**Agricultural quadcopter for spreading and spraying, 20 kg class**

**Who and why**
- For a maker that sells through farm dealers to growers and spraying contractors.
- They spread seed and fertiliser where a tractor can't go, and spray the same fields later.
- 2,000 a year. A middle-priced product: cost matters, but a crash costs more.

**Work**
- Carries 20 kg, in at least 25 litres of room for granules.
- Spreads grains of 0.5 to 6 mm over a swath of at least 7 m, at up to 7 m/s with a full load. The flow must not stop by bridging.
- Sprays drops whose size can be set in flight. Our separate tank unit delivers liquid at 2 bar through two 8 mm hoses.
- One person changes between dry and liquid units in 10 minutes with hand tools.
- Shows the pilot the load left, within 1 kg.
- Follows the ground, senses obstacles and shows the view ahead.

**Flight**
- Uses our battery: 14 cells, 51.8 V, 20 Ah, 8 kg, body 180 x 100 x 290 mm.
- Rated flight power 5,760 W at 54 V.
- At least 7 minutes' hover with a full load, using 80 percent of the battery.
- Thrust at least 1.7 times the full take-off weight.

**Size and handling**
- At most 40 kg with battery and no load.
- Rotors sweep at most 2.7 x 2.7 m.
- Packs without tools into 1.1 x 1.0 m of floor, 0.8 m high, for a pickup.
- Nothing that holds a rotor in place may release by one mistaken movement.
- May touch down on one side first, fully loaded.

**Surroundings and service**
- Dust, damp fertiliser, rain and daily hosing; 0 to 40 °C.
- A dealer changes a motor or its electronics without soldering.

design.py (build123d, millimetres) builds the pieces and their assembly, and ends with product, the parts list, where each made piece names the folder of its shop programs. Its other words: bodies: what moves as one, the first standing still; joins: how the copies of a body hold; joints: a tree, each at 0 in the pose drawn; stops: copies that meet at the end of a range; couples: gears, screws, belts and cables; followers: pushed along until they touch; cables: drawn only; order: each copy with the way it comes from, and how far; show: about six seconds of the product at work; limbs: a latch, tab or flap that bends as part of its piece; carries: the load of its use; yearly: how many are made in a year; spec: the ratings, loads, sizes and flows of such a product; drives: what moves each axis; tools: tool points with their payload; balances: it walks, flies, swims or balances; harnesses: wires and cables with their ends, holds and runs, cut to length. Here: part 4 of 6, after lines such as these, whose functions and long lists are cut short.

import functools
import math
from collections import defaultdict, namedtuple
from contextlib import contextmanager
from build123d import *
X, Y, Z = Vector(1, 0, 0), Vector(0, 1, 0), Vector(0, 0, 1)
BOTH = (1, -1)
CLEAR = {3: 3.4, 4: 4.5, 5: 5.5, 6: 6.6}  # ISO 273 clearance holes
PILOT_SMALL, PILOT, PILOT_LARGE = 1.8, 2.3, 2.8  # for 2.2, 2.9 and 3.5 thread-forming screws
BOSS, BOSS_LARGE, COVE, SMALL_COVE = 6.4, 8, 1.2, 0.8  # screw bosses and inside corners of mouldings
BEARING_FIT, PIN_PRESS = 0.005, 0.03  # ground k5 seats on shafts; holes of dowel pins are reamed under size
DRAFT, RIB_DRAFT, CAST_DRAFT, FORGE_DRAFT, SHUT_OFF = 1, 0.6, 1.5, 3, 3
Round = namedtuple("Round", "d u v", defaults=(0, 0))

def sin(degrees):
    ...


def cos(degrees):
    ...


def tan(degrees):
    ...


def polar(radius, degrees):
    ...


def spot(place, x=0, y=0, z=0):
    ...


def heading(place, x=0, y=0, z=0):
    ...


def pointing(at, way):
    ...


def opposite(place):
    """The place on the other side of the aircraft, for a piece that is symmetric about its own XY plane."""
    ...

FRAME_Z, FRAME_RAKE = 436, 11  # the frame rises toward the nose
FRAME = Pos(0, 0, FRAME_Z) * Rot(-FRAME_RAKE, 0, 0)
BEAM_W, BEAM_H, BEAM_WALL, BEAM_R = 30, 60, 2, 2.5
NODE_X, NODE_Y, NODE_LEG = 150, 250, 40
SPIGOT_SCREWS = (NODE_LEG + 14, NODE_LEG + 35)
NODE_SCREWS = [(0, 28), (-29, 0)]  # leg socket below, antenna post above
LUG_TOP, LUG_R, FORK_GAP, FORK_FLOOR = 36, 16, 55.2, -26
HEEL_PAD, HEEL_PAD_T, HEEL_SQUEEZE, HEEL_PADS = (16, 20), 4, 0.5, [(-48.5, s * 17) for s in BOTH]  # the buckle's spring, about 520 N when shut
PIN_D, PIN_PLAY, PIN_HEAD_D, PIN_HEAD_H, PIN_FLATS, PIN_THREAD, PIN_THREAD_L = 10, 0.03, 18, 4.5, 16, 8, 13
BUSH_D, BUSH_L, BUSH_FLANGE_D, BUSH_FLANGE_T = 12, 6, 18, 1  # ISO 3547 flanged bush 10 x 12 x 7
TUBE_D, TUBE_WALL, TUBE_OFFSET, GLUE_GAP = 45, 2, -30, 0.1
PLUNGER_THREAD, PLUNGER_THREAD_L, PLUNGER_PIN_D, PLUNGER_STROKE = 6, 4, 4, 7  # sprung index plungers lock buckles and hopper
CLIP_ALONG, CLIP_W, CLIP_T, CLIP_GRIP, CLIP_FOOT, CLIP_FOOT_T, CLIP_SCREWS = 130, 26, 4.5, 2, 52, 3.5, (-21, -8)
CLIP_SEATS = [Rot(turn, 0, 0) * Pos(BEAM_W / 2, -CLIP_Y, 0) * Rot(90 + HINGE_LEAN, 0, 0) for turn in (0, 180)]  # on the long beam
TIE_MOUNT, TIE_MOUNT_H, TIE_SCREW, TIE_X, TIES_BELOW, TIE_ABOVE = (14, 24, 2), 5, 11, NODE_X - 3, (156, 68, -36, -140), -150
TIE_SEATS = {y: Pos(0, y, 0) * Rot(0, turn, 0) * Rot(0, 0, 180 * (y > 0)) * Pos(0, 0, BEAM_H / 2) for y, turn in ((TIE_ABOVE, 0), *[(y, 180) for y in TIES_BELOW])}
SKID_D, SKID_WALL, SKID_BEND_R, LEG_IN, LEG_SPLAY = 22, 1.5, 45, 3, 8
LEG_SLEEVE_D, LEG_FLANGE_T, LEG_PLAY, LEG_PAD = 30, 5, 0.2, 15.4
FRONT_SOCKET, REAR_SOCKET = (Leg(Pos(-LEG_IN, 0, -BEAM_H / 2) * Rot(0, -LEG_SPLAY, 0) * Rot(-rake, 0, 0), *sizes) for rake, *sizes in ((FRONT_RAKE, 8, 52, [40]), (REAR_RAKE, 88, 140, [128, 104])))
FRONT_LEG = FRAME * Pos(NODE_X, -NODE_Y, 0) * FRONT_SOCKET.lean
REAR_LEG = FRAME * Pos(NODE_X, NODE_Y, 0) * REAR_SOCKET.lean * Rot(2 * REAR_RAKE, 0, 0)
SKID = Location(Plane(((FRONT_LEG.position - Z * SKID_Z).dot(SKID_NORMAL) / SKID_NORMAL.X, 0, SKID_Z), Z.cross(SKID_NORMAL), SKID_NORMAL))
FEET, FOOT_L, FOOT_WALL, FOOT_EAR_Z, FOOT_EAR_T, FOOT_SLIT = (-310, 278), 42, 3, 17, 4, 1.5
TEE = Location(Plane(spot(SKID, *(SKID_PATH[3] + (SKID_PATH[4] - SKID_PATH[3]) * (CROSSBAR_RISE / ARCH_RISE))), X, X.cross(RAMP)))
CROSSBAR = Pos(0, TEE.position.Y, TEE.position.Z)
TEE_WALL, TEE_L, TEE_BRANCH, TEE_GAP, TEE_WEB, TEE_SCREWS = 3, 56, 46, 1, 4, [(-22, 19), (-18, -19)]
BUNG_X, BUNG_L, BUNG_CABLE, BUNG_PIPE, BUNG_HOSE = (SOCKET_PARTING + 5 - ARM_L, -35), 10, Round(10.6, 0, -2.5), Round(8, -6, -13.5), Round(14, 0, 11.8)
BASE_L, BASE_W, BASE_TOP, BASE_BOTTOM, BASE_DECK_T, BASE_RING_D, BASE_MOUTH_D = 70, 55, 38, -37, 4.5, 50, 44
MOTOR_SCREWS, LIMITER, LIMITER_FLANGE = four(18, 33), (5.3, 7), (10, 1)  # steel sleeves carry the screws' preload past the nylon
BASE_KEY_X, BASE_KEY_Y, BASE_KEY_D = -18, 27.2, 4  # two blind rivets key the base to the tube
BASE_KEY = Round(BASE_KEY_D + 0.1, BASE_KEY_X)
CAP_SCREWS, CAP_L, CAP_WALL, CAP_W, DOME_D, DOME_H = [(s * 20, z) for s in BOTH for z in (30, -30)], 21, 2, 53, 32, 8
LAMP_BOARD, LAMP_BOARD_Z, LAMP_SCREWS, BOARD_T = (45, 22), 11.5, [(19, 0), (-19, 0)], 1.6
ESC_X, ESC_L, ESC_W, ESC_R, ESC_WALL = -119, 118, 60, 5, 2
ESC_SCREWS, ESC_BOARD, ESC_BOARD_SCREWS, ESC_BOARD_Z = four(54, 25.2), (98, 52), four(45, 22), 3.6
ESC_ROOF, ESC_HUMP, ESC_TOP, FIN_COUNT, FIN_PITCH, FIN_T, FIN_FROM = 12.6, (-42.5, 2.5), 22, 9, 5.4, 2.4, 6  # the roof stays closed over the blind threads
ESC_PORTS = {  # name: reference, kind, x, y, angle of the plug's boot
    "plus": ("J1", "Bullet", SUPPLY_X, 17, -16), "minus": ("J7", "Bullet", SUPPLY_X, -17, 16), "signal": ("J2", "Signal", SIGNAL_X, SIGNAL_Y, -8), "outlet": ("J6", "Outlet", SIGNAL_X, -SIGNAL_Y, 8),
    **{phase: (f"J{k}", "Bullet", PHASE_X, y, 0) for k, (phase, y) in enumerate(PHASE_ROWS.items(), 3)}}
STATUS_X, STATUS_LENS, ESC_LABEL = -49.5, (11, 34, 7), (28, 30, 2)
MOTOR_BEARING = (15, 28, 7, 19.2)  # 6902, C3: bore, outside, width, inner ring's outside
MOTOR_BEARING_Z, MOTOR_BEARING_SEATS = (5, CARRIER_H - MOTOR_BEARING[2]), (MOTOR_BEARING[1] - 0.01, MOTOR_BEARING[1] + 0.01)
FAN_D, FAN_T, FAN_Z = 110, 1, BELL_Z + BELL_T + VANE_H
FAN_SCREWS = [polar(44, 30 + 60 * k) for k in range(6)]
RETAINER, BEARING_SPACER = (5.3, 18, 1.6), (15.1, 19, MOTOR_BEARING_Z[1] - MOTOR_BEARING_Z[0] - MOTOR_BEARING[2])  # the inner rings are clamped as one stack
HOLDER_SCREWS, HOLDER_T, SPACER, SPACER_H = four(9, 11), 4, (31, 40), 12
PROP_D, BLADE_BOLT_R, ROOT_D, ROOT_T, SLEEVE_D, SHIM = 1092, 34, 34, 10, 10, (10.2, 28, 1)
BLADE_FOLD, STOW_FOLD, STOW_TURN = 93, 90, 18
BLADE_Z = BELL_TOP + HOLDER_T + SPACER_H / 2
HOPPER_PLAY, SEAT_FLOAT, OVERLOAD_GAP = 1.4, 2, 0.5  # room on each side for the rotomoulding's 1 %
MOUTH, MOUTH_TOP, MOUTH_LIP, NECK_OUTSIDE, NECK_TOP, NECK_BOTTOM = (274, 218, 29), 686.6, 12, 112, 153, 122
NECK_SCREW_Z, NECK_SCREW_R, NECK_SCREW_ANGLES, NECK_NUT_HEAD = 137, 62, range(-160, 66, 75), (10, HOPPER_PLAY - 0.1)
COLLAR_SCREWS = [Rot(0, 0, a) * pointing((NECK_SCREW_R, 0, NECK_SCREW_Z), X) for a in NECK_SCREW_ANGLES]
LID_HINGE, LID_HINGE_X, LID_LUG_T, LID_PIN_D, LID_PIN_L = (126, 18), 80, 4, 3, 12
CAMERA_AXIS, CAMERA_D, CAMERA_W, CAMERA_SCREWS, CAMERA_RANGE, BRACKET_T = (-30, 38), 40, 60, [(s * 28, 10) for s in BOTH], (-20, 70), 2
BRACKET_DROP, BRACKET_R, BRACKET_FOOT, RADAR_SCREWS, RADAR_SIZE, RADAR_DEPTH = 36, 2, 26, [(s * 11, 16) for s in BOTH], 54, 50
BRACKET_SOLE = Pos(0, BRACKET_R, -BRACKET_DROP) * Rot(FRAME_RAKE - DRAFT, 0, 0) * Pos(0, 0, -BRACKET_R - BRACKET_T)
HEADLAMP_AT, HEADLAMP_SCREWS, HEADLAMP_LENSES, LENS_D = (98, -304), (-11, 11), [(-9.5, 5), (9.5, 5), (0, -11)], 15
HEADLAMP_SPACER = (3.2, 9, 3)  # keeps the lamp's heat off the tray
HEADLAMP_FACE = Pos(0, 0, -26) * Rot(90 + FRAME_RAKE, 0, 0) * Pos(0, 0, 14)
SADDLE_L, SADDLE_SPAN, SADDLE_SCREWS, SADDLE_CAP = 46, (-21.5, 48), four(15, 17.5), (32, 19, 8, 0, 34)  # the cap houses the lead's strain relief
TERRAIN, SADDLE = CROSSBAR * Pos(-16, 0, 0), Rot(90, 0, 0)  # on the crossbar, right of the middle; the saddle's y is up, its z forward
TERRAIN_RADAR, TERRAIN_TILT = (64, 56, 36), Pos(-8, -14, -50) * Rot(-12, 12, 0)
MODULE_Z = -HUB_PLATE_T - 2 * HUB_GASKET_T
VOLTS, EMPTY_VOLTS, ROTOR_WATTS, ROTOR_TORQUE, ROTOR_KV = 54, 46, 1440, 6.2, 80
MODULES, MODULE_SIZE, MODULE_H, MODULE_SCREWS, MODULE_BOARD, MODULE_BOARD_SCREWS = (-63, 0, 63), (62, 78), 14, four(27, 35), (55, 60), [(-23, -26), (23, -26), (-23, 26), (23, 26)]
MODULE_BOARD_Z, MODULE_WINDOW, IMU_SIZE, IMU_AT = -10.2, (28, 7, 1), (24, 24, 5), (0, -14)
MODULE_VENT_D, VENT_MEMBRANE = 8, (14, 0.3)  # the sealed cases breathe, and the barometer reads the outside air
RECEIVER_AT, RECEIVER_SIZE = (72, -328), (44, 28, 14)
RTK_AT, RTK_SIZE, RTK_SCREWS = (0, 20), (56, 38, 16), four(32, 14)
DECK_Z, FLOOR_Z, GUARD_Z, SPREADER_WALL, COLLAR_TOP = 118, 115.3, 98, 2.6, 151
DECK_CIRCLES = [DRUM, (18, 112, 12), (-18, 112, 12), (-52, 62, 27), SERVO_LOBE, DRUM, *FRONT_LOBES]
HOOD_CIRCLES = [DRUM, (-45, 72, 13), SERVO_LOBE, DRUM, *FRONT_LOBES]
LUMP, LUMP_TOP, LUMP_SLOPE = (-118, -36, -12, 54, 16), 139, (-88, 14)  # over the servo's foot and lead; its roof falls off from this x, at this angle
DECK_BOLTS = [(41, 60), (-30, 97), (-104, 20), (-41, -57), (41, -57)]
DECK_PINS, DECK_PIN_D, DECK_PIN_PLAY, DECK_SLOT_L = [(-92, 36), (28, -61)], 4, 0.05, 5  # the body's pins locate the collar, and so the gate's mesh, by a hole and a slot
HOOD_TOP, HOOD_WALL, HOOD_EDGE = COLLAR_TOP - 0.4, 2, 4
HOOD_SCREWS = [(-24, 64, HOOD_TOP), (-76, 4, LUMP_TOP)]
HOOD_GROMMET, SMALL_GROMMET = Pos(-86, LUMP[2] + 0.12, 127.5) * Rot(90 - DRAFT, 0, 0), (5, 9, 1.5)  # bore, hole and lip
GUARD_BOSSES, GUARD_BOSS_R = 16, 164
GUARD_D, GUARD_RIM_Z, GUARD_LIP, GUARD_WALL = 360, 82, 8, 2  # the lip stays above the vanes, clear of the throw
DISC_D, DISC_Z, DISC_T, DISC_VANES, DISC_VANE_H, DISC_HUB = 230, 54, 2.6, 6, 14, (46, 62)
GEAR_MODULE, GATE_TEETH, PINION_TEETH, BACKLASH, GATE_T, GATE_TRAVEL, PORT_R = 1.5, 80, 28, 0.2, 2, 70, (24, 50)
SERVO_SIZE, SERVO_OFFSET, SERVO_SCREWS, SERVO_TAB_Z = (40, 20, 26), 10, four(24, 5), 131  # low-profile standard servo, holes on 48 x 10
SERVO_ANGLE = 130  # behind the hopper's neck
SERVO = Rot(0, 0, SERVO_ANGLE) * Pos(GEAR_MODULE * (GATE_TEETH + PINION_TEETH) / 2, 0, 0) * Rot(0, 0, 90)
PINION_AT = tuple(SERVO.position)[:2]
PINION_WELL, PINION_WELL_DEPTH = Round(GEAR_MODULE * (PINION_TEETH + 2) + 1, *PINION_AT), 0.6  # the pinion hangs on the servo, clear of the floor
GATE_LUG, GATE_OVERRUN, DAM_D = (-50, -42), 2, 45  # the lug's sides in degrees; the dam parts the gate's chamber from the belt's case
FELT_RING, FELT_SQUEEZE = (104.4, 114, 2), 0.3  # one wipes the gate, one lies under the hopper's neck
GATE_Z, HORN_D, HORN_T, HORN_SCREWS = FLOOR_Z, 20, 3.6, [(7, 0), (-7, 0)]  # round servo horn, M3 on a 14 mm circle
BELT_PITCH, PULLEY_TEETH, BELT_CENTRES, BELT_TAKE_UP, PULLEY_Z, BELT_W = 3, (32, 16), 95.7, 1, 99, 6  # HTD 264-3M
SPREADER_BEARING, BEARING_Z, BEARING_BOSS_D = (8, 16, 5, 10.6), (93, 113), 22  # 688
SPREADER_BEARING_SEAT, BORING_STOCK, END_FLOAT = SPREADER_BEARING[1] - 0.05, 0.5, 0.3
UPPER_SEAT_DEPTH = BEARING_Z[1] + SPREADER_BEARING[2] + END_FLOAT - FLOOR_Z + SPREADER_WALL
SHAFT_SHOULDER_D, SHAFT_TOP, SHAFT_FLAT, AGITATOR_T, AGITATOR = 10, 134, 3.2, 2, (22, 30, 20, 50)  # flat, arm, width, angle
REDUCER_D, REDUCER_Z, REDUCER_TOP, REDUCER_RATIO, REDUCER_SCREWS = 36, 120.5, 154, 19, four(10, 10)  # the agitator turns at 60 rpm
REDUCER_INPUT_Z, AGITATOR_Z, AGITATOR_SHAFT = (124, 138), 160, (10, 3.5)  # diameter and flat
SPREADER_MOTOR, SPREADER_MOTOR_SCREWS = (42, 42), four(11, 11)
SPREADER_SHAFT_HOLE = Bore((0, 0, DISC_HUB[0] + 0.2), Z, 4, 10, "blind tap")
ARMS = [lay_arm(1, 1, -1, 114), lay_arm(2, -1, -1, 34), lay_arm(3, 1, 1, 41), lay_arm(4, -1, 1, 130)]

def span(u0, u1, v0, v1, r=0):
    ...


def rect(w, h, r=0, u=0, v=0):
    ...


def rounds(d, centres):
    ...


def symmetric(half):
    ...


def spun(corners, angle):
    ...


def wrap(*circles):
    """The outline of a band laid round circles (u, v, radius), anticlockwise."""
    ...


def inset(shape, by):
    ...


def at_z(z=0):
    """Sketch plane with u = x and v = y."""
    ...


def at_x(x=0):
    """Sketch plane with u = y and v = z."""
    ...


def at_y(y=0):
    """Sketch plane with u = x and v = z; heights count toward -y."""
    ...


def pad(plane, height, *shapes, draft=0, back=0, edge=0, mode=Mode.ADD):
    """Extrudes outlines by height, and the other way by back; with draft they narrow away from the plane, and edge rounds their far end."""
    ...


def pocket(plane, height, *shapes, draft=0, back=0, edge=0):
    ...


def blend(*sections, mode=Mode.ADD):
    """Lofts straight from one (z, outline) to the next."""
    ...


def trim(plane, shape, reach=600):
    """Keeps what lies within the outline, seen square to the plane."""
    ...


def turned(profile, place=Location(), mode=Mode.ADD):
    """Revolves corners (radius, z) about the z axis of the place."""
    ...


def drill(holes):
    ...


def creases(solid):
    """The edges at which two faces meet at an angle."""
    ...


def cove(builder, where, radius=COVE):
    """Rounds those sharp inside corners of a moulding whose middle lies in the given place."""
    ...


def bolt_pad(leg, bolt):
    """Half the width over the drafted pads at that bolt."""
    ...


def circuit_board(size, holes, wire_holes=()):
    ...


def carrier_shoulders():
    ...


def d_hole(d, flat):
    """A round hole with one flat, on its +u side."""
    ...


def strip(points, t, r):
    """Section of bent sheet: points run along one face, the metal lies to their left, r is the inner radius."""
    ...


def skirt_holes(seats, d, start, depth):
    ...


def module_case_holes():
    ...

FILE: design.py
def make_module_case(blank=False):
    (w, h), seat = MODULE_SIZE, MODULE_BOARD_Z - MODULE_Z
    with BuildPart() as part:
        pad(at_z(), -3, rect(w, h, 4), draft=2)
        pad(at_z(), -MODULE_H, rect(w - 0.4, h - 13, 2), rect(w - 16, h - 0.4, 3), draft=2)
        pocket(at_z(), 1.6 - MODULE_H, rect(w - 3.6, h - 16.2, 1), rect(w - 19.2, h - 3.6, 1.5), draft=2.5)
        pad(at_z(seat), 1 - MODULE_H - seat, *[rect(9, 7.4, 2.5, x + math.copysign(1.5, x), y + math.copysign(0.8, y)) for x, y in MODULE_BOARD_SCREWS], draft=-2.5)
        pocket(at_z(), -3, *rounds(CLEAR[3] + 0.2, MODULE_SCREWS), draft=2)
        pocket(at_z(-3), -MODULE_H, *rounds(6, MODULE_SCREWS), draft=-2)
        pocket(at_z(-MODULE_H), 2, Round(MODULE_VENT_D), draft=-2.5)
        if not blank:
            drill(module_case_holes())
    return part.part


def make_power_board():
    return circuit_board(MODULE_BOARD, MODULE_BOARD_SCREWS)


def make_flight_board():
    return circuit_board(MODULE_BOARD, MODULE_BOARD_SCREWS)


def make_inertial_unit():
    """Its sensors ride on a weight in gel, inside the can; its contacts lie in the recess."""
    with BuildPart() as part:
        pad(at_z(), IMU_SIZE[2], rect(*IMU_SIZE[:2], 2))
        pocket(at_z(), 3.3, rect(7, 7))
    return part.part


def make_weighing_board():
    return circuit_board(MODULE_BOARD, MODULE_BOARD_SCREWS)


def make_rtk_module():
    w, h, depth = RTK_SIZE
    with BuildPart() as part:
        pad(at_z(), depth, rect(w, h, 3))
        chamfer(part.edges().group_by(Axis.Z)[-1], 1)
        pad(at_z(6), 2, *[rect(14, 8, 3.5, x - math.copysign(3, x), y) for x, y in RTK_SCREWS])
        pad(at_z(3), depth - 5, rect(32, 18, 3, 0, h / 2))
        pocket(at_z(6), 2, *rounds(CLEAR[3], RTK_SCREWS))
        pad(at_z(), -4.5, rect(13, 5))
        pocket(at_z(), 2, rect(11, 3), back=4.5)
    return part.part


def make_receiver():
    length, width, height = RECEIVER_SIZE
    with BuildPart() as part:
        pad(at_z(), height, rect(length, width, 3))
        pocket(at_z(height), -2, *[rect(2, width, 0, x) for x in range(0, 17, 4)])
    return part.part


def bracket_outline(low):
    return symmetric([(18, low), (18, -14, 3), (39, -10, 3), (39, 18, 3)])


def make_radar_bracket():
    angle = 90 + FRAME_RAKE - DRAFT
    corner, end = -BRACKET_DROP - (BRACKET_R + BRACKET_T) * tan(angle / 2), spot(BRACKET_SOLE, 0, BRACKET_FOOT)
    with BuildPart() as part:
        pad(at_x(), 40, strip([(-BRACKET_T, 20), (-BRACKET_T, corner), (end.Y, end.Z)], BRACKET_T, BRACKET_R), back=40)
        trim(at_y(), bracket_outline(-80))
        pocket(at_y(), BRACKET_T, *rounds(CLEAR[3], CAMERA_SCREWS))
        pocket(Plane(BRACKET_SOLE), BRACKET_T, *rounds(CLEAR[3], RADAR_SCREWS))
    return part.part


def make_radar_case():
    with BuildPart() as part:
        pad(at_y(BRACKET_FOOT + 2), RADAR_DEPTH, rect(RADAR_SIZE, RADAR_SIZE, 3, 0, -RADAR_SIZE / 2))
        pocket(at_z(), -8, *rounds(3, RADAR_SCREWS))
    return part.part


def make_radome():
    with BuildPart() as part:
        pad(at_y(BRACKET_FOOT + 2 - RADAR_DEPTH), 3, rect(RADAR_SIZE - 3, RADAR_SIZE - 3, 3, 0, -RADAR_SIZE / 2), draft=10)
    return part.part


def make_camera_yoke():
    (y, z), half = CAMERA_AXIS, CAMERA_W / 2 + 0.3
    with BuildPart() as part:
        pad(at_y(-BRACKET_T), 4, span(-39, 39, -8, z + 22, 3))
        pad(at_y(-BRACKET_T), 20, span(-20, 20, -8, 12, 3))
        for s in BOTH:
            pad(at_x(s * half), s * (39 - half), wrap((y, z, 17), (-BRACKET_T - 1, z - 19, 0), (-BRACKET_T - 1, z + 19, 0)))
        pocket(at_x(), half + 5, Round(10.1, y, z), back=half + 5)
        pocket(at_y(), 8, *rounds(CLEAR[3], CAMERA_SCREWS))
    return part.part


def make_camera_head():
    with BuildPart() as part:
        pad(at_x(), CAMERA_W / 2, rect(CAMERA_D, CAMERA_D - 4, 11), back=CAMERA_W / 2)
        pad(at_x(), CAMERA_W / 2 + 5, Round(10), back=CAMERA_W / 2 + 5)
        pocket(at_y(2 - CAMERA_D / 2), 3, rect(52, 22, 3))
    return part.part


def make_camera_window():
    with BuildPart() as part:
        pad(at_y(2 - CAMERA_D / 2), 1.5, rect(52, 22, 3))
        pad(at_y(2 - CAMERA_D / 2), 2.5, Round(14, 2), Round(8, 17))
    return part.part


def make_headlamp():
    outline, gap = symmetric([(11, -22, 4), (25, 4, 4), (19, 16, 4)]), HEADLAMP_SPACER[2]
    with BuildPart() as part:
        pad(Plane(HEADLAMP_FACE), -9, outline)
        pad(Plane(HEADLAMP_FACE), -33, Round(16))
        for k in range(1, 9):  # cooling fins
            pad(Plane(HEADLAMP_FACE).offset(-9 - 3 * k), 1, outline)
        pad(at_z(-gap), gap - 12, rect(34, 16, 3))
        pocket(Plane(HEADLAMP_FACE), -3, *rounds(LENS_D, HEADLAMP_LENSES))
        pocket(at_z(-gap), -8, *[Round(3, x) for x in HEADLAMP_SCREWS])
    return part.part


def make_headlamp_lens():
    with BuildPart() as part:
        turned([(0, -3), (LENS_D / 2, -3), (LENS_D / 2, 0), (4, 1.5), (0, 1.5)])
    return part.part


def saddle_outline():
    low, high = SADDLE_SPAN
    return symmetric([(SADDLE_L / 2, low, 3), (SADDLE_L / 2, high, 14)])


def make_terrain_radar():
    """Origin on the crossbar's axis. Its foot is the rear half of the clamp, and its head looks ahead and aside."""
    width, depth, height = TERRAIN_RADAR
    head = Plane(TERRAIN_TILT).offset(4)
    with BuildPart() as part:
        pad(head, height / 2 - 4, rect(width, depth, 18), draft=8, edge=9)
        pad(head, -height / 2 - 4, rect(width - 1, depth - 1, 17), draft=4, edge=6)
        pad(at_y(TEE_GAP / 2), TEE_GAP / 2 - SKID_D / 2 - TEE_WALL, saddle_outline(), edge=2)
        pad(at_y(TEE_GAP / 2), -8, rect(24, 28, 0, -4, SADDLE_SPAN[0] - 11))
        pocket(at_x(), width, Round(SKID_D), back=width)
        pocket(at_y(), -12, *rounds(4, SADDLE_SCREWS))
    return part.part


def make_radar_saddle():
    web = TEE_GAP / 2 + TEE_WEB
    with BuildPart() as part:
        pad(at_x(), SADDLE_L, Round(SKID_D + 2 * TEE_WALL), span(-60, 60, 0, web), back=SADDLE_L)
        pad(at_z(TEE_GAP / 2), 20, saddle_outline(), draft=DRAFT, mode=Mode.INTERSECT)
        pad(at_z(web), 16, rect(*SADDLE_CAP), draft=3, edge=5)
        pad(at_z(web - 1), 13, *[span(x - 1.3, x + 1.3, SADDLE_SPAN[0] + 2, SADDLE_CAP[-1], 0.8) for x in (-4, 4)], draft=DRAFT)
        pocket(at_z(), web + 13.4, inset(rect(*SADDLE_CAP), 2.4), draft=3, edge=2.4)
        pocket(at_x(), SADDLE_L, Round(SKID_D), back=SADDLE_L)
        pocket(at_z(), 6, *rounds(CLEAR[4], SADDLE_SCREWS))
    return part.part


# ---------------------------------------------------------------- spreader

def ports():
    """The two sectors through which the granules fall."""
    (inner, outer), half = PORT_R, GATE_TRAVEL / 2 - 2
    sector = [(*polar(inner / cos(half), -half), 2), (*polar(outer, -half), 3), (*polar(outer, -half / 3), 20), (*polar(outer, half / 3), 20), (*polar(outer, half), 3), (*polar(inner / cos(half), half), 2)]
    return [sector, spun(sector, 180)]


def collar_holes():
    return skirt_holes(COLLAR_SCREWS, CLEAR[6], 0, 7)


def servo_screws():
    return [tuple(spot(SERVO, x + SERVO_OFFSET, y))[:2] for x, y in SERVO_SCREWS]


def deck(by=0):
    """The housing's two outlines, which overlap."""
    return [inset(outline, by) for outline in (wrap(*DECK_CIRCLES), span(*LUMP))]


def motor_slot(width, x=0, y=0):
    """The motor slides in these to tension the belt."""
    return rect(width, width + 2 * BELT_TAKE_UP, width / 2 - 0.1, x, y + BELT_CENTRES)


def deck_pin_holes():
    """A hole beside the servo, and a slot that points at it."""
    near, far = DECK_PINS
    angle = math.degrees(math.atan2(far[1] - near[1], far[0] - near[0]))
    return [Round(DECK_PIN_D, *near), [(far[0] + u, far[1] + v, r) for u, v, r in spun(rect(DECK_SLOT_L, DECK_PIN_D, DECK_PIN_D / 2 - 0.1), angle)]]


def make_spreader_collar(blank=False):
    top, bore = DECK_Z + SPREADER_WALL, NECK_OUTSIDE + 2 * HOPPER_PLAY
    boss = NECK_SCREW_R + (NECK_SCREW_Z - top - 4) * tan(RIB_DRAFT)
    with BuildPart() as part:
        pad(at_z(DECK_Z), SPREADER_WALL, *deck(), draft=DRAFT)
        pad(at_z(top), COLLAR_TOP - top, Round(bore + 2 * SPREADER_WALL + 1.2), draft=RIB_DRAFT)
        pad(at_z(top), NECK_SCREW_Z + 7 - top, *[spun(span(bore / 2, boss, -7, 7, 1), a) for a in NECK_SCREW_ANGLES], draft=RIB_DRAFT)
        for x, y, roof in HOOD_SCREWS:
            pad(at_z(top), roof - HOOD_WALL - top, Round(BOSS + 0.4, x, y), draft=RIB_DRAFT)
            pocket(at_z(roof - HOOD_WALL), -9, Round(PILOT + 0.1, x, y), draft=RIB_DRAFT)
            pocket(at_z(DECK_Z), roof - DECK_Z - 13, Round(3.2, x, y), draft=DRAFT)
        pad(at_z(top), SERVO_TAB_Z - top, *rounds(BOSS - 0.4, servo_screws()), draft=RIB_DRAFT)
        pocket(at_z(top), COLLAR_TOP - top, Round(bore), draft=-RIB_DRAFT)
        pocket(at_z(GATE_Z + GATE_T), FELT_RING[2] - FELT_SQUEEZE, Round(FELT_RING[1] + 0.4))
        pocket(at_z(DECK_Z), SPREADER_WALL, Round(2 * PORT_R[1] + 4), Round(HORN_D + 1, *PINION_AT), *rounds(CLEAR[4], DECK_BOLTS),
               motor_slot(20), *[motor_slot(CLEAR[3], *at) for at in SPREADER_MOTOR_SCREWS], *deck_pin_holes())
        pocket(at_z(SERVO_TAB_Z), -9, *rounds(PILOT, servo_screws()))
        if not blank:
            drill(collar_holes())
    return part.part


def hood_body(wall=0):
    foot, (x, slope) = DECK_Z + SPREADER_WALL, LUMP_SLOPE
    with BuildPart() as part:
        pad(at_z(foot), LUMP_TOP + 1 - foot, inset(span(*LUMP), wall), draft=DRAFT)
        trim(at_y(), inset([(0, 0), (0, LUMP_TOP), (x, LUMP_TOP, 30), (2 * x, LUMP_TOP + x * tan(slope)), (2 * x, 0)], wall))
        fillet([edge for edge in creases(part.part) if edge.center().Z > foot + 1], HOOD_EDGE - wall)
        pad(at_z(foot), HOOD_TOP - foot - wall, inset(wrap(*HOOD_CIRCLES), wall), draft=DRAFT, edge=HOOD_EDGE - wall)
    return part.part


def hood_holes():
    """A key reaches the neck's screws through these; the last takes the grommet."""
    return [*skirt_holes(COLLAR_SCREWS, 12, -11, 10), *skirt_holes([HOOD_GROMMET], SMALL_GROMMET[1], 0, HOOD_WALL + 3)]


def make_spreader_hood(blank=False):
    """Closes the housing round the collar and the gate's servo."""
    with BuildPart() as part:
        add(hood_body())
        add(hood_body(HOOD_WALL), mode=Mode.SUBTRACT)
        pocket(at_z(HOOD_TOP), -HOOD_WALL, Round(NECK_OUTSIDE + 2 * (HOPPER_PLAY + SPREADER_WALL) + 1.2))
        for x, y, roof in HOOD_SCREWS:
            pocket(at_z(roof), -HOOD_WALL, Round(CLEAR[3], x, y))
        if not blank:
            drill(hood_holes())
    return part.part


def make_spreader_body(blank=False):
    """The gate turns on its floor between two stops; under it, two chutes lead the granules past the belt's case."""
    under, clear = FLOOR_Z - SPREADER_WALL, GEAR_MODULE * (GATE_TEETH / 2 - 0.8)
    case = wrap((0, 0, 22.5), (0, BELT_CENTRES, 21))
    with BuildPart() as part:
        pad(at_z(DECK_Z), GUARD_Z - DECK_Z, *deck(), draft=RIB_DRAFT)
        pocket(at_z(DECK_Z), FLOOR_Z - DECK_Z, *deck(SPREADER_WALL), draft=DRAFT, edge=COVE)
        pocket(at_z(GUARD_Z), under - GUARD_Z, *deck(SPREADER_WALL), draft=RIB_DRAFT, edge=COVE)
        pad(at_z(under), GUARD_Z - under, case, *[inset(port, -2.4) for port in ports()], *rounds(8.8, DECK_BOLTS), draft=RIB_DRAFT)
        cove(part, lambda p: p.Z < FLOOR_Z - 1 and abs(p.X) < 55, SMALL_COVE)
        pad(at_z(FLOOR_Z), DECK_Z - FLOOR_Z, *rounds(10.4, DECK_BOLTS), Round(DAM_D, 0, BELT_CENTRES), draft=DRAFT)
        pocket(at_z(DECK_Z), FLOOR_Z - DECK_Z, Round(DAM_D - 4.6, 0, BELT_CENTRES), draft=DRAFT, edge=COVE)
        pad(at_z(FLOOR_Z), DECK_Z + SPREADER_WALL - FLOOR_Z, *rounds(DECK_PIN_D - DECK_PIN_PLAY, DECK_PINS), draft=RIB_DRAFT, edge=SMALL_COVE)
        cove(part, lambda p: any(math.dist((p.X, p.Y), pin) < DECK_PIN_D for pin in DECK_PINS) and abs(p.Z - FLOOR_Z) < 0.1, SMALL_COVE)
        pocket(at_z(FLOOR_Z), -PINION_WELL_DEPTH, PINION_WELL, draft=DRAFT)
        pad(at_z(FLOOR_Z), GATE_T, spun(span(clear, 67, -3, 0), GATE_LUG[0] - GATE_OVERRUN), spun(span(clear, 68, 0, 3), GATE_LUG[1] + GATE_TRAVEL + GATE_OVERRUN), draft=DRAFT)
        pocket(at_z(GUARD_Z), under - GUARD_Z, inset(case, 2.2), draft=RIB_DRAFT, edge=COVE)
        pocket(at_z(GUARD_Z), under - GUARD_Z, *[inset(port, -0.3) for port in ports()], draft=RIB_DRAFT)
        pad(at_z(FLOOR_Z), REDUCER_Z - FLOOR_Z, Round(REDUCER_D), draft=RIB_DRAFT)
        pocket(at_z(under), UPPER_SEAT_DEPTH, Round(SPREADER_BEARING_SEAT - BORING_STOCK * blank), draft=DRAFT * blank)
        pocket(at_z(under), UPPER_SEAT_DEPTH - 1, *[spun(span(10.5, 15.2, -5, 5, 1.5), 90 * k) for k in range(4)], draft=DRAFT)
        pocket(at_z(under), 12, Round(13), *rounds(CLEAR[3], REDUCER_SCREWS))
        pocket(at_z(under), SPREADER_WALL, *ports(), Round(22, 0, BELT_CENTRES), Round(HORN_D + 2, *PINION_AT),
               *[Round(4.5, x, y + BELT_CENTRES) for x, y in SPREADER_MOTOR_SCREWS])  # a key reaches the motor's screws from below
        pocket(at_z(DECK_Z), GUARD_Z - DECK_Z, *rounds(CLEAR[4] + 0.4, DECK_BOLTS), draft=RIB_DRAFT)
    return part.part


def make_spreader_guard(blank=False):
    r, w = GUARD_D / 2, GUARD_WALL
    low, width = GUARD_RIM_Z - GUARD_LIP, SPREADER_BEARING[2]
    with BuildPart() as part:
        turned([(0, low), (r, low), (r - 0.5, GUARD_RIM_Z, 4), (74, GUARD_Z - 3), (0, GUARD_Z - 3)])
        pad(at_z(GUARD_Z), GUARD_RIM_Z - GUARD_Z, *deck(0.2), draft=-3)
        turned([(0, low), (r - w, low), (r - w - 0.4, GUARD_RIM_Z - w + 0.4, 2), (73.7, GUARD_Z - 3 - w), (0, GUARD_Z - 3 - w)], mode=Mode.SUBTRACT)
        pocket(at_z(GUARD_Z - SPREADER_WALL), GUARD_RIM_Z - GUARD_Z, *deck(w + 0.2), draft=-3)
        with PolarLocations(GUARD_BOSS_R, GUARD_BOSSES):
            pad(at_z(GUARD_RIM_Z + 1), -4, Round(7), draft=20)
        pad(at_z(GUARD_Z), -width - 2, Round(BEARING_BOSS_D), draft=DRAFT)
        pocket(at_z(GUARD_Z), -width, Round(SPREADER_BEARING_SEAT - BORING_STOCK * blank), draft=DRAFT * blank)
        pocket(at_z(GUARD_Z), -10, Round(13), *rounds(CLEAR[4], DECK_BOLTS), *[inset(port, -1) for port in ports()])
        pocket(at_z(GUARD_Z), -SPREADER_WALL, Round(HORN_D + 2, *PINION_AT))  # dust and wash water fall out under the pinion
    return part.part


def make_spreader_disc():
    r, (low, high) = DISC_D / 2, DISC_HUB
    with BuildPart() as part:
        pad(at_z(DISC_Z), DISC_T, Round(DISC_D), draft=DRAFT)
        pad(at_z(DISC_Z), high - DISC_Z, Round(15), back=DISC_Z - low, draft=DRAFT)
        with PolarLocations(0, DISC_VANES):
            pad(at_z(DISC_Z + DISC_T), DISC_VANE_H, span(20, r - 1.5, -1.2, 1.2, 0.8), draft=DRAFT)
        fillet([edge for wire in part.faces().filter_by_position(Axis.Z, DISC_Z + DISC_T - 0.1, DISC_Z + DISC_T + 0.1)[0].inner_wires() for edge in wire.edges()], COVE)
        with PolarLocations(0, 2 * DISC_VANES, 15):
            blend((DISC_Z, span(6, r - 8, -1, 1)), (low + 1, span(6, 14, -0.8, 0.8)))
        pocket(at_z(low), high - low, d_hole(SPREADER_BEARING[0] + 0.1, SHAFT_FLAT + 0.05))
    return part.part


def spreader_shaft_profile(stock=0):
    """The bearings slide freely as far as their seats."""
    r, seat, big = (SPREADER_BEARING[0] - 0.03) / 2, (SPREADER_BEARING[0] + BEARING_FIT) / 2 + stock, SHAFT_SHOULDER_D / 2
    (low, high), (start, end) = (SPREADER_SHAFT_HOLE.at[2], SHAFT_TOP), (BEARING_Z[0], BEARING_Z[1] + SPREADER_BEARING[2])
    return [(r - 0.4, low), (r, low + 0.4), (r, start - 0.5), (seat, start), (seat, GUARD_Z), (big, GUARD_Z),
            (big, BEARING_Z[1]), (seat, BEARING_Z[1]), (seat, end), (r, end + 0.5), (r, high - 0.4), (r - 0.4, high)]


def spreader_shaft_flats():
    """From, to and distance from the axis: for disc, pulley and reducer."""
    return [(DISC_HUB[0] - 4, DISC_HUB[1], SHAFT_FLAT), (PULLEY_Z + 4, BEARING_Z[1] - 1, 4.5), (REDUCER_INPUT_Z[0] - 1, SHAFT_TOP + 6, SHAFT_FLAT)]


def make_spreader_shaft():
    profile = spreader_shaft_profile()
    with BuildPart() as part:
        turned([(0, profile[0][1]), *profile, (0, profile[-1][1])])
        pocket(at_y(), 6, *[span(x, 6, a, b) for a, b, x in spreader_shaft_flats()], back=6)
        drill([SPREADER_SHAFT_HOLE])
    return part.part


def make_reducer_housing():
    """Gears, clutch and seals are left out"""
    r, neck, inlet, (low, high) = REDUCER_D / 2, AGITATOR_SHAFT[0] / 2 + 1.05, SPREADER_BEARING[0] / 2 + 0.5, REDUCER_INPUT_Z
    with BuildPart() as part:
        turned([(inlet + 1, REDUCER_Z), (r, REDUCER_Z), (r, REDUCER_TOP - 8), (neck + 3, REDUCER_TOP), (neck, REDUCER_TOP), (neck, high + 4), (7.05, high + 4), (7.05, low - 0.1), (inlet, low - 0.1)])
        pocket(at_z(REDUCER_Z), 6, *rounds(3, REDUCER_SCREWS))
    return part.part


def make_reducer_input():
    low, high = REDUCER_INPUT_Z
    with BuildPart() as part:
        pad(at_z(low), high - low, Round(14))
        pocket(at_z(low), SHAFT_TOP + 1 - low, d_hole(SPREADER_BEARING[0] + 0.02, SHAFT_FLAT + 0.02))
    return part.part


def make_reducer_output():
    (d, flat), low, top = AGITATOR_SHAFT, REDUCER_INPUT_Z[1] + 0.2, AGITATOR_Z + AGITATOR_T - 0.2
    with BuildPart() as part:
        turned([(0, low), (7, low), (7, low + 3.7), (d / 2 + 1, low + 3.7), (d / 2 + 1, AGITATOR_Z), (d / 2, AGITATOR_Z), (d / 2, top), (0, top)])
        pocket(at_z(AGITATOR_Z), AGITATOR_T, span(flat, d, -d, d))
        pocket(at_z(top), -10, Round(5))
    return part.part


def agitator_section():
    flat, arm, _, angle = AGITATOR
    return [(-flat - arm * cos(angle), arm * sin(angle)), (-flat, 0), (flat, 0), (flat + arm * cos(angle), arm * sin(angle))]


def agitator_hole():
    return d_hole(AGITATOR_SHAFT[0] + 0.2, AGITATOR_SHAFT[1] + 0.1)


def make_agitator():
    with BuildPart() as part:
        pad(at_y(), AGITATOR[2] / 2, strip(agitator_section(), AGITATOR_T, BRACKET_R), back=AGITATOR[2] / 2)
        pocket(at_z(), AGITATOR_T, agitator_hole())
    return part.part


def gear_teeth(teeth, numbers):
    """Corners of 20 degree involute teeth; tooth 0 points along +u."""
    pitch = GEAR_MODULE * teeth / 2
    base, root, tip = pitch * cos(20), pitch - 1.25 * GEAR_MODULE, pitch + GEAR_MODULE

    def half_angle(r):
        pressure = math.acos(min(base / r, 1))
        return math.degrees((math.pi * GEAR_MODULE / 2 - BACKLASH) / (2 * pitch) + tan(20) - math.radians(20) - math.tan(pressure) + pressure)

    radii = [root, pitch - 0.6 * GEAR_MODULE, pitch, pitch + 0.5 * GEAR_MODULE, tip]
    return [polar(r, 360 * k / teeth - s * half_angle(r)) for k in numbers for s in BOTH for r in radii[::s]]


def gate_outlines():
    """Drawn open; its toothed sector reaches from the pinion through the gate's travel, and its lug meets the stops."""
    root, tip, step = GEAR_MODULE * (GATE_TEETH / 2 - 1.25), GEAR_MODULE * (GATE_TEETH / 2 + 1), 360 / GATE_TEETH
    first, last = -round(GATE_TRAVEL / step) - 2, 2

    def rim(start, end):
        arc = (end - start) / 2
        return [polar(root, start), *[(*polar(root / cos(arc / 2), start + arc * k), root) for k in (0.5, 1.5)], polar(root, end)]

    back = [*rim((last + 0.5) * step + SERVO_ANGLE - 360, GATE_LUG[0]), *[polar(tip, a) for a in GATE_LUG], *rim(GATE_LUG[1], (first - 0.5) * step + SERVO_ANGLE)]
    return [spun(gear_teeth(GATE_TEETH, range(first, last + 1)), SERVO_ANGLE) + back, Round(REDUCER_D + 0.3), *ports()]


def pinion_outlines():
    return [spun(gear_teeth(PINION_TEETH, range(PINION_TEETH)), 90 + 180 / PINION_TEETH), Round(6), *rounds(3.2, HORN_SCREWS)]


def flat_piece(t, outline, *cutouts):
    with BuildPart() as part:
        pad(at_z(), t, outline)
        if cutouts:
            pocket(at_z(), t, *cutouts)
    return part.part


def make_gate():
    return flat_piece(GATE_T, *gate_outlines())


def make_gate_pinion():
    return flat_piece(GATE_T, *pinion_outlines())


def make_gate_servo():
    (length, width, height), low = SERVO_SIZE, DECK_Z + SPREADER_WALL + 1
    with BuildPart() as part:
        pad(at_z(low), height, rect(length, width, 2, SERVO_OFFSET))
        pad(at_z(SERVO_TAB_Z), 2.5, rect(length + 15, width - 2, 2, SERVO_OFFSET))
        pocket(at_z(SERVO_TAB_Z), 2.5, *[Round(CLEAR[3], x + SERVO_OFFSET, y) for x, y in SERVO_SCREWS])
        pocket(at_z(low), 8, Round(8.1))
    return part.part


def make_servo_output():
    seat = GATE_Z + GATE_T
    with BuildPart() as part:
        pad(at_z(seat), DECK_Z + SPREADER_WALL + 9 - seat, Round(8))
        pad(at_z(seat), HORN_T, Round(HORN_D))
        pocket(at_z(seat), HORN_T, *rounds(3, HORN_SCREWS))
    return part.part


def make_spreader_motor():
    (d, height), low = SPREADER_MOTOR, DECK_Z + SPREADER_WALL
    with BuildPart() as part:
        turned([(2.55, low - 2), (9.9, low - 2), (9.9, low), (d / 2, low), (d / 2, low + height, 4), (0, low + height), (0, low + 20), (2.55, low + 20)])
        pocket(at_z(low), 7, *rounds(3, SPREADER_MOTOR_SCREWS))
    return part.part


def make_spreader_motor_shaft():
    with BuildPart() as part:
        pad(at_z(PULLEY_Z), DECK_Z + SPREADER_WALL + 20 - PULLEY_Z, Round(5))
        pocket(at_z(PULLEY_Z), 15, span(2, 4, -4, 4))
    return part.part


def pulley_radius(teeth):
    return teeth * BELT_PITCH / (2 * math.pi) - 0.38


def pulley(teeth, bore, lower_flange):
    r = pulley_radius(teeth)
    with BuildPart() as part:
        turned([(bore / 2, 0), *([(r + 2, 0), (r + 2, 0.8)] if lower_flange else [(r - 0.8, 0)]), (r, 0.8), (r, BELT_W + 1.4), (r + 2, BELT_W + 1.4), (r + 2, BELT_W + 2.2), (bore / 2 + 4.5, BELT_W + 2.2), (bore / 2 + 4.5, 13.2), (bore / 2, 13.2)])
        pocket(at_x(), 12, Round(3, 0, 10.7))
    return part.part


def make_shaft_pulley():
    """Open below: the belt is hooked over the motor's pulley, then slid up on this one."""
    return pulley(PULLEY_TEETH[0], SHAFT_SHOULDER_D + 0.02, False)


def make_motor_pulley():
    return pulley(PULLEY_TEETH[1], 5.02, True)


def make_belt():
    inside = wrap((0, 0, pulley_radius(PULLEY_TEETH[0])), (0, BELT_CENTRES, pulley_radius(PULLEY_TEETH[1])))
    return flat_piece(BELT_W, inset(inside, -1.3), inside)


# ---------------------------------------------------------------- standard parts

def ring(bore, outside, height):
    with BuildPart() as part:
        Cylinder(outside / 2, height, align=(Align.CENTER, Align.CENTER, Align.MIN))
        if bore:
            Hole(bore / 2)
    return part.part


def hexagon(flats):
    return [polar(flats / 2 / cos(30), 60 * k) for k in range(6)]


def make_hinge_bush():
    bore, outside, flange = PIN_D / 2 + 0.02, BUSH_D / 2 + 0.015, BUSH_FLANGE_D / 2
    with BuildPart() as part:
        turned([(bore, BUSH_FLANGE_T), (flange - 1, BUSH_FLANGE_T), (flange, BUSH_FLANGE_T / 2), (flange, 0), (outside, 0), (outside, -BUSH_L), (bore, -BUSH_L)])
    return part.part


def make_plunger_body():
    """Origin on its shoulder. The spring inside is left out"""
    r, top = PLUNGER_PIN_D / 2 + 0.03, PLUNGER_STROKE + 4
    with BuildPart() as part:
        pad(at_z(), 3.5, hexagon(8))
        pad(at_z(), top + 1, Round(7.6))
        pad(at_z(), -PLUNGER_THREAD_L, Round(PLUNGER_THREAD))
        pocket(at_z(), top + 1, Round(2 * r), back=PLUNGER_THREAD_L)
        pocket(at_z(1), top - 1, Round(6))
    return part.part


def make_plunger_pin():
    r, tip, top = PLUNGER_PIN_D / 2, -PLUNGER_THREAD_L - PLUNGER_STROKE, PLUNGER_STROKE + 5
    with BuildPart() as part:
        turned([(0, tip), (r - 0.5, tip), (r, tip + 0.5), (r, 2.5), (2.9, 2.5), (2.9, 4), (r, 4), (r, top), (4, top), (4, 5), (5, 5), (5, top), (6.5, top + 1.5), (6.5, top + 4, 1.5), (0, top + 4)])
    return part.part


def make_screw(standard, d, length):
    r = d / 2
    with BuildPart() as part:
        if standard == "ISO4762":
            rim, top = {3: 5.5, 4: 7, 5: 8.5, 6: 10}[d] / 2, d
            head = [(rim, 0), (rim, 0.9 * d), (rim - 0.1 * d, d)]
        elif standard == "ISO10642":
            head, top = [(1.12 * d, 0)], 0
        elif standard == "ISO4026":
            head, top = [], 0
        else:
            top = (0.55 if standard == "ISO7380" else 0.83) * d
            head = [(0.95 * d, 0), (0.95 * d, 0.15 * top), (0.8 * d, 0.5 * top), (0.4 * d, top)]
        tip = [(0.1 * d, -length), (r, 0.8 * d - length)] if standard == "TAPPING" else [(0.38 * d, -length), (r, 0.12 * d - length)]
        turned([(0, -length), *tip, (r, -0.62 * d if standard == "ISO10642" else 0), *head, (0, top)])
        pocket(at_z(top), -0.45 * d, hexagon((0.8 if standard == "ISO4762" else 0.55) * d))
    return part.part


def make_lock_nut(d):
    flats, body, height = {3: (5.5, 2.4, 4), 4: (7, 3.2, 5), 5: (8, 4.7, 6.2), 6: (10, 5.2, 7), 8: (13, 6.8, 9.2)}[d]
    with BuildPart() as part:
        pad(at_z(), body, hexagon(flats))
        pad(at_z(body), height - body, Round(0.94 * flats), draft=18)
        Hole(d / 2)
    return part.part


def make_spring_pin(length):
    with BuildPart() as part:
        pad(at_z(), length, Round(LID_PIN_D + 0.06))  # 0.4 over size when free; drawn nearly closed
        pocket(at_z(), length, Round(0.6 * LID_PIN_D), span(0, LID_PIN_D, -0.1, 0.1))
    return part.part


def make_crush_sleeve(bore, outside, length):
    return ring(bore, outside + 0.03, length)


def make_blind_rivet():
    r, grip = BASE_KEY.d / 2, BASE_KEY_Y - TUBE_D / 2 + TUBE_WALL
    with BuildPart() as part:
        turned([(1.1, 1.2), (2.4, 1.1), (BASE_KEY_D, 0.4), (BASE_KEY_D, 0), (r, 0), (r, -grip - 0.1), (r + 0.9, -grip - 0.25), (r + 0.9, -grip - 1.5), (r, -grip - 3), (1.1, -grip - 3)])
    return part.part


def make_inner_ring(bore, outside, width, race):
    return ring(bore, race, width)


def make_outer_ring(bore, outside, width, race):
    return ring(race + 0.1, outside, width)


# ---------------------------------------------------------------- places of the copies, in the order of assembly
PLACES, BODIES, STEPS = defaultdict(list), defaultdict(list, frame=[]), [[]]
JOINS, JOINTS, STOPS, DRIVES, COUPLES, LIMBS, FOLLOWERS = [], [], [], [], [], [], []


def copy_of(piece, place, body):
    PLACES[piece].append(place)
    BODIES[body].append(f"{piece}-{len(PLACES[piece])}")
    return BODIES[body][-1]


def step(names, way, travel, **words):
    STEPS[-1].append({"put": names, **({"from": way, "travel": travel} if STEPS[-1] and not words else {}), **words})


def put(piece, place, body="frame", way=Z, travel=60, join=None, **words):
    """Adds a copy, which comes from the side `way` of its own axes."""
    name = copy_of(piece, place, body)
    step([name], heading(place, *way), travel, **words)
    if join:
        JOINS.append([name, *join])
    return name


def put_unit(parts, way, travel=60):
    """Adds the (piece, place, body) of one bought unit in one step."""
    names = [copy_of(*part) for part in parts]
    step(names, way, travel)
    return names


def screws(piece, seat, centres=((0, 0),), body="frame", nut=None, grip=0, reach=2):
    """Screws with their heads on the seat's XY plane, and nuts at grip under it."""
    for centre in centres:
        name = put(piece, seat * Pos(*centre), body, travel=float(piece.rpartition("x")[2]) + reach)
        if nut:
            put(nut, seat * Pos(*centre, -grip) * FLIP, body, travel=12)
    return name


def rivet_nuts(beam_copy, face, centres):
    for centre in centres:
        put("Beam rivet nut", face * Pos(*centre), travel=15, join=(beam_copy, "crimp"))


@contextmanager
def group(name, way, travel=80, **words):
    STEPS.append([])
    yield
    steps = STEPS.pop()
    STEPS[-1].append({"group": name, "steps": steps})
    step([f"@{name}"], way, travel, **words)


def hinge(name, on, moves, place, limits=None, **words):
    JOINTS.append({"name": name, "type": "hinge", "on": on, "moves": moves, "at": place.position, "axis": heading(place, z=1), **({"range": limits} if limits else {}), **words})


def stop(joint, at, *between):
    STOPS.append({"joint": joint, "at": at, "between": between})


def drive(joint, by, rated, peak, speed):
    DRIVES.append({"joint": joint, "by": by, "rated": rated, "peak": peak, "speed": speed, "brake": False})


def bearing(kind, place, fixed, turning, way, travel=40):
    return put_unit([(f"{kind} bearing outer", place, fixed), (f"{kind} bearing inner", place, turning)], heading(place, *way), travel)


def sprung_bolt(name, on, place, stroke, housing, bolt):
    """A bought unit whose spring holds its bolt out; a hand draws it back along the place's z."""
    JOINTS.append({"name": name, "type": "slide", "on": on, "moves": name, "at": place.position, "axis": heading(place, z=1), "range": [0, stroke], "holds_by": [housing, bolt]})
    for at in (0, stroke):
        stop(name, at, bolt, housing)


def plunger(name, seat, on="frame"):
    sprung_bolt(name, on, seat, PLUNGER_STROKE, *put_unit([("Plunger body", seat, on), ("Plunger pin", seat, name)], heading(seat, z=1), 14))


FLIP = Rot(180, 0, 0)
TO_X, TO_Y = Plane.YZ.location, Plane.XZ.location * Rot(0, 180, 0)
FROM_Y = Plane.XZ.location
NODES, TUBES, HEEL_STOPS, CLIPS, TERMINALS, TIE_MOUNTS, PORTS, PLUGS = ({} for _ in range(8))
LONG_BEAMS = {1: "Left beam-1", -1: "Right beam-1"}

def build_frame():
    def node(arm, way):
        NODES[arm.number] = put("Left node" if arm.side > 0 else "Right node", arm.node, way=way)

    put("Front beam", FRAME * Pos(0, -NODE_Y, 0))
    for arm in ARMS[:2]:
        node(arm, X * arm.side)
    put("Left beam", FRAME * Pos(NODE_X, 0, 0), way=Y)
    put("Right beam", FRAME * Pos(-NODE_X, 0, 0), way=Y)
    with group("rear end", heading(FRAME, y=1)):
        put("Rear beam", FRAME * Pos(0, NODE_Y, 0))
        for arm in ARMS[2:]:
            node(arm, X * arm.side)
    for arm in ARMS:
        JOINS.extend([NODES[arm.number], beam_copy, "glue"] for beam_copy in (LONG_BEAMS[arm.side], "Rear beam-1" if arm.end > 0 else "Front beam-1"))
        for at in [at for along in SPIGOT_SCREWS for at in ((0, along), (-arm.side * along, 0))]:
            screws("Button screw M6x12", arm.node * Pos(*at, BEAM_H / 2))
            screws("Button screw M6x12", arm.node * Pos(*at, -BEAM_H / 2) * FLIP)
        for at in HEEL_PADS:
            HEEL_STOPS[arm.number] = put("Heel pad", arm.hinge * at_x(FORK_FLOOR).location * Pos(*at), join=(NODES[arm.number], "glue"))
        seat = FRAME * Pos(NODE_X, 0, 0) * CLIP_SEATS[arm.end > 0]
        seat = seat if arm.side > 0 else opposite(seat)
        rivet_nuts(LONG_BEAMS[arm.side], seat * TO_X, [(v, 0) for v in CLIP_SCREWS])
        CLIPS[arm.number] = put("Arm clip", seat, way=X)
        screws("Button screw M4x12", seat * at_x(CLIP_FOOT_T).location, [(v, 0) for v in CLIP_SCREWS])
    for side in BOTH:
        for y, seat in TIE_SEATS.items():
            place = FRAME * Pos(side * TIE_X, 0, 0) * seat
            rivet_nuts(LONG_BEAMS[side], place, [(0, TIE_SCREW)])
            TIE_MOUNTS[side, y] = put("Tie mount", place, travel=15)
            screws("Button screw M4x12", place * Pos(0, TIE_SCREW, TIE_MOUNT[2]))


def build_landing_gear():
    for side, sided in ((1, Location), (-1, opposite)):
        flanges = []
        with group(f"skid {side}", heading(FRAME, z=-1)):
            put("Skid", sided(SKID))
            for end, place, leg, piece in ((-1, FRONT_LEG, FRONT_SOCKET, "Leg socket"), (1, REAR_LEG, REAR_SOCKET, "Rear leg socket")):
                place = place if side > 0 else opposite(place) * FLIP
                put(f"{piece} {'A' if side * end < 0 else 'B'}", place, travel=70)
                for bolt in leg.bolts:
                    screws("Cap screw M5x40", place * Pos(bolt_pad(leg, bolt), 0, -bolt) * Rot(0, 90, 0), nut="Lock nut M5", grip=2 * bolt_pad(leg, bolt))
                flanges += [FRAME * Pos(side * (NODE_X + x), end * (NODE_Y - y), -BEAM_H / 2 - LEG_FLANGE_T) * FLIP for x, y in NODE_SCREWS]
            for u in FEET:
                place = Location(Plane(spot(sided(SKID), u), heading(sided(SKID), x=1), Z))
                put("Foot", place, way=-Z, join=(f"Skid-{len(PLACES['Skid'])}", "clamp"))  # the slit rubber foot spreads as it is pushed over the tube
                ear = FOOT_SLIT / 2 + FOOT_EAR_T
                screws("Cap screw M3x16", place * Pos(0, -ear, FOOT_EAR_Z) * FROM_Y, nut="Lock nut M3", grip=2 * ear)
        for seat in flanges:
            screws("Cap screw M6x16", seat)
    tees = [(TEE, "Tee shell B", "Tee shell A", -1), (opposite(TEE), "Tee shell A", "Tee shell B", 1)]
    backs = [put(back, place, way=Z * way, travel=20, join=(f"Skid-{k}", "clamp")) for k, (place, back, _, way) in enumerate(tees, 1)]
    put("Crossbar", CROSSBAR, way=heading(TEE, z=1))
    for k, (place, _, front, way) in enumerate(tees, 1):
        shell = put(front, place, way=Z * -way, join=(f"Skid-{k}", "clamp"))
        JOINS.extend([["Crossbar-1", shell, "clamp"], ["Crossbar-1", backs[k - 1], "clamp"]])
        for x, y in TEE_SCREWS:
            screws("Cap screw M4x16", place * pointing((x, y, -way * (TEE_GAP / 2 + TEE_WEB)), Z * -way), nut="Lock nut M4", grip=TEE_GAP + 2 * TEE_WEB)
    put("Terrain radar", TERRAIN, way=Y, travel=50, join=("Crossbar-1", "clamp"))
    put("Radar saddle", TERRAIN * SADDLE, join=("Crossbar-1", "clamp"))
    screws("Cap screw M4x12", TERRAIN * SADDLE * Pos(0, 0, TEE_GAP / 2 + TEE_WEB), SADDLE_SCREWS)


def build_motor(arm):
    n, motor = arm.number, arm.tip * Pos(0, 0, BASE_TOP)
    body, rotor, spun_motor = f"arm {n}", f"rotor {n}", motor * Rot(0, 0, arm.blades)
    with group(f"motor {n}", heading(motor, z=1)):
        carrier = put("Motor carrier", motor, body)
        lower = bearing("Motor", motor * Pos(0, 0, MOTOR_BEARING_Z[0]), body, rotor, -Z)
        put("Motor spacer", motor * Pos(0, 0, MOTOR_BEARING_Z[0] + MOTOR_BEARING[2]), rotor, travel=30)
        put("Preload spring", motor * Pos(0, 0, carrier_shoulders()[1]), body, travel=30)
        stator = put("Stator", motor, body, join=(carrier, "glue"))
        with group(f"bell {n}", heading(motor, z=1)):
            bell = put("Motor bell", spun_motor, rotor)
            shaft = put("Motor shaft", spun_motor, rotor, join=(bell, "press"))
            upper = bearing("Motor", motor * Pos(0, 0, MOTOR_BEARING_Z[1]), body, rotor, -Z)
            magnets = put("Magnet ring", spun_motor, rotor, way=-Z, join=(bell, "glue"))
            put("Fan cover", spun_motor * Pos(0, 0, FAN_Z), rotor)
            screws("Button screw M3x6", spun_motor * Pos(0, 0, FAN_Z + FAN_T), FAN_SCREWS, rotor)
        JOINS.extend([[lower[0], carrier, "press"], [lower[1], shaft, "press"], [upper[1], shaft, "press"]])
        put("Shaft retainer", motor * Pos(0, 0, MOTOR_BEARING_Z[0]) * FLIP, rotor, travel=20)
        screws("Button screw M5x10", motor * Pos(0, 0, MOTOR_BEARING_Z[0] - RETAINER[2]) * FLIP, body=rotor)
    screws("Cap screw M5x12", motor * Pos(0, 0, -BASE_DECK_T - LIMITER_FLANGE[1]) * FLIP, MOTOR_SCREWS, body)
    hinge(rotor, body, rotor, motor)
    drive(rotor, [stator, magnets], ROTOR_TORQUE, 15, 19800)


def build_propeller(arm):
    n, rotor, hub = arm.number, f"rotor {arm.number}", arm.tip * Pos(0, 0, BASE_TOP + BLADE_Z) * Rot(0, 0, arm.blades)
    half = SPACER_H / 2
    with group(f"propeller {n}", heading(hub, z=1)):
        put("Holder plate", hub * Pos(0, 0, -half - HOLDER_T), rotor)
        spacer = put("Holder spacer", hub, rotor)
        roots = {f"blade {n}{letter}": hub * Rot(0, 0, turn) * Pos(BLADE_BOLT_R, 0, 0) for letter, turn in (("a", 0), ("b", 180))}
        for name, root in roots.items():
            put("Blade sleeve", root * Pos(0, 0, -half), rotor)
            put("Blade washer", root * Pos(0, 0, -half), rotor)
            blade = put("CCW blade" if arm.spin > 0 else "CW blade", root, name)
            washer = put("Blade washer", root * Pos(0, 0, ROOT_T / 2), rotor)
            hinge(name, rotor, name, root, [-BLADE_FOLD, BLADE_FOLD], holds_by=[washer, blade])
        put("Holder plate", hub * Pos(0, 0, half), rotor)
        for root in roots.values():
            screws("Button screw M6x30", root * Pos(0, 0, -half - HOLDER_T) * FLIP, body=rotor, nut="Lock nut M6", grip=SPACER_H + 2 * HOLDER_T)
    screws("Cap screw M4x30", hub * Pos(0, 0, half + HOLDER_T), HOLDER_SCREWS, rotor)


def close_arm_end(arm):
    """Loom and hose have been drawn through the open tube; the slit bungs are spread round them and pushed in."""
    n, body, case = arm.number, f"arm {arm.number}", arm.tip * Pos(ESC_X, 0, BASE_TOP)
    ways = [heading(arm.hinge, x=-1) * 51, heading(arm.hinge, y=1) * 80], [heading(arm.tip, x=1) * 90]
    bungs = [put("Tube bung", arm.tip * Pos(x, 0, 0), body, join=(TUBES[n], "press"), path=way) for x, way in zip(BUNG_X, ways)]
    if arm.end > 0:
        put("Feed pipe", arm.tip, body, way=X, travel=110, join=(bungs[1], "press"))
    put("Cable cover", arm.tip, body)
    build_motor(arm)
    for port, (_, kind, *_) in ESC_PORTS.items():
        PLUGS[n, port] = put(f"{kind} plug", port_place(arm, port), body)
    with group(f"controller {n}", heading(case, z=1)):
        name = put("Controller case", case, body)
        put("Status lens", case * Pos(STATUS_X + 1, 0, ESC_ROOF), body, join=(name, "glue"))
        put("Gap pad", case, body, way=-Z, join=(name, "glue"))
        with group(f"controller board {n}", heading(case, z=-1)):
            board = put("Controller board", case * Pos(0, 0, ESC_BOARD_Z), body)
            for port, (_, kind, *_) in ESC_PORTS.items():
                PORTS[n, port] = put(f"{kind} socket", port_place(arm, port), body, way=-Z, travel=15, join=(board, "solder"))
                JOINS.append([PLUGS[n, port], PORTS[n, port], "press"])
        screws("Button screw M3x5", case * Pos(0, 0, ESC_BOARD_Z) * FLIP, ESC_BOARD_SCREWS, body)
        put("Controller potting", case, body, join=(name, "glue"), in_place="poured")
    screws("Tapping screw 2.9x9.5", case * Pos(0, 0, 2.5), ESC_SCREWS, body)
    with group(f"lamp {n}", heading(arm.tip, x=1)):
        put("Lamp cap", cap_place(arm), body)
        put("Lamp board", cap_place(arm) * Pos(0, 0, LAMP_BOARD_Z), body, way=-Z)
        screws("Tapping screw 2.9x8", cap_place(arm) * Pos(0, 0, LAMP_BOARD_Z) * FLIP, LAMP_SCREWS, body)
    screws("Tapping screw 2.9x9.5", cap_place(arm) * Pos(0, 0, 2.5), CAP_SCREWS, body)


def port_place(arm, port):
    _, _, x, y, turn = ESC_PORTS[port]
    return arm.tip * Pos(ESC_X + x, y, BASE_TOP) * Rot(0, 0, turn)


def cap_place(arm):
    return arm.tip * at_x(BASE_L / 2).location


def stowed(arm):
    """The blades lie together along the tube; the rear pairs are turned out a little, to clear the front arms."""
    n, turn = arm.number, (90 - arm.blades - arm.spin * STOW_TURN * (arm.end > 0) + 180) % 360 - 180
    return {f"blade {n}a": STOW_FOLD, f"blade {n}b": -STOW_FOLD, f"rotor {n}": turn}
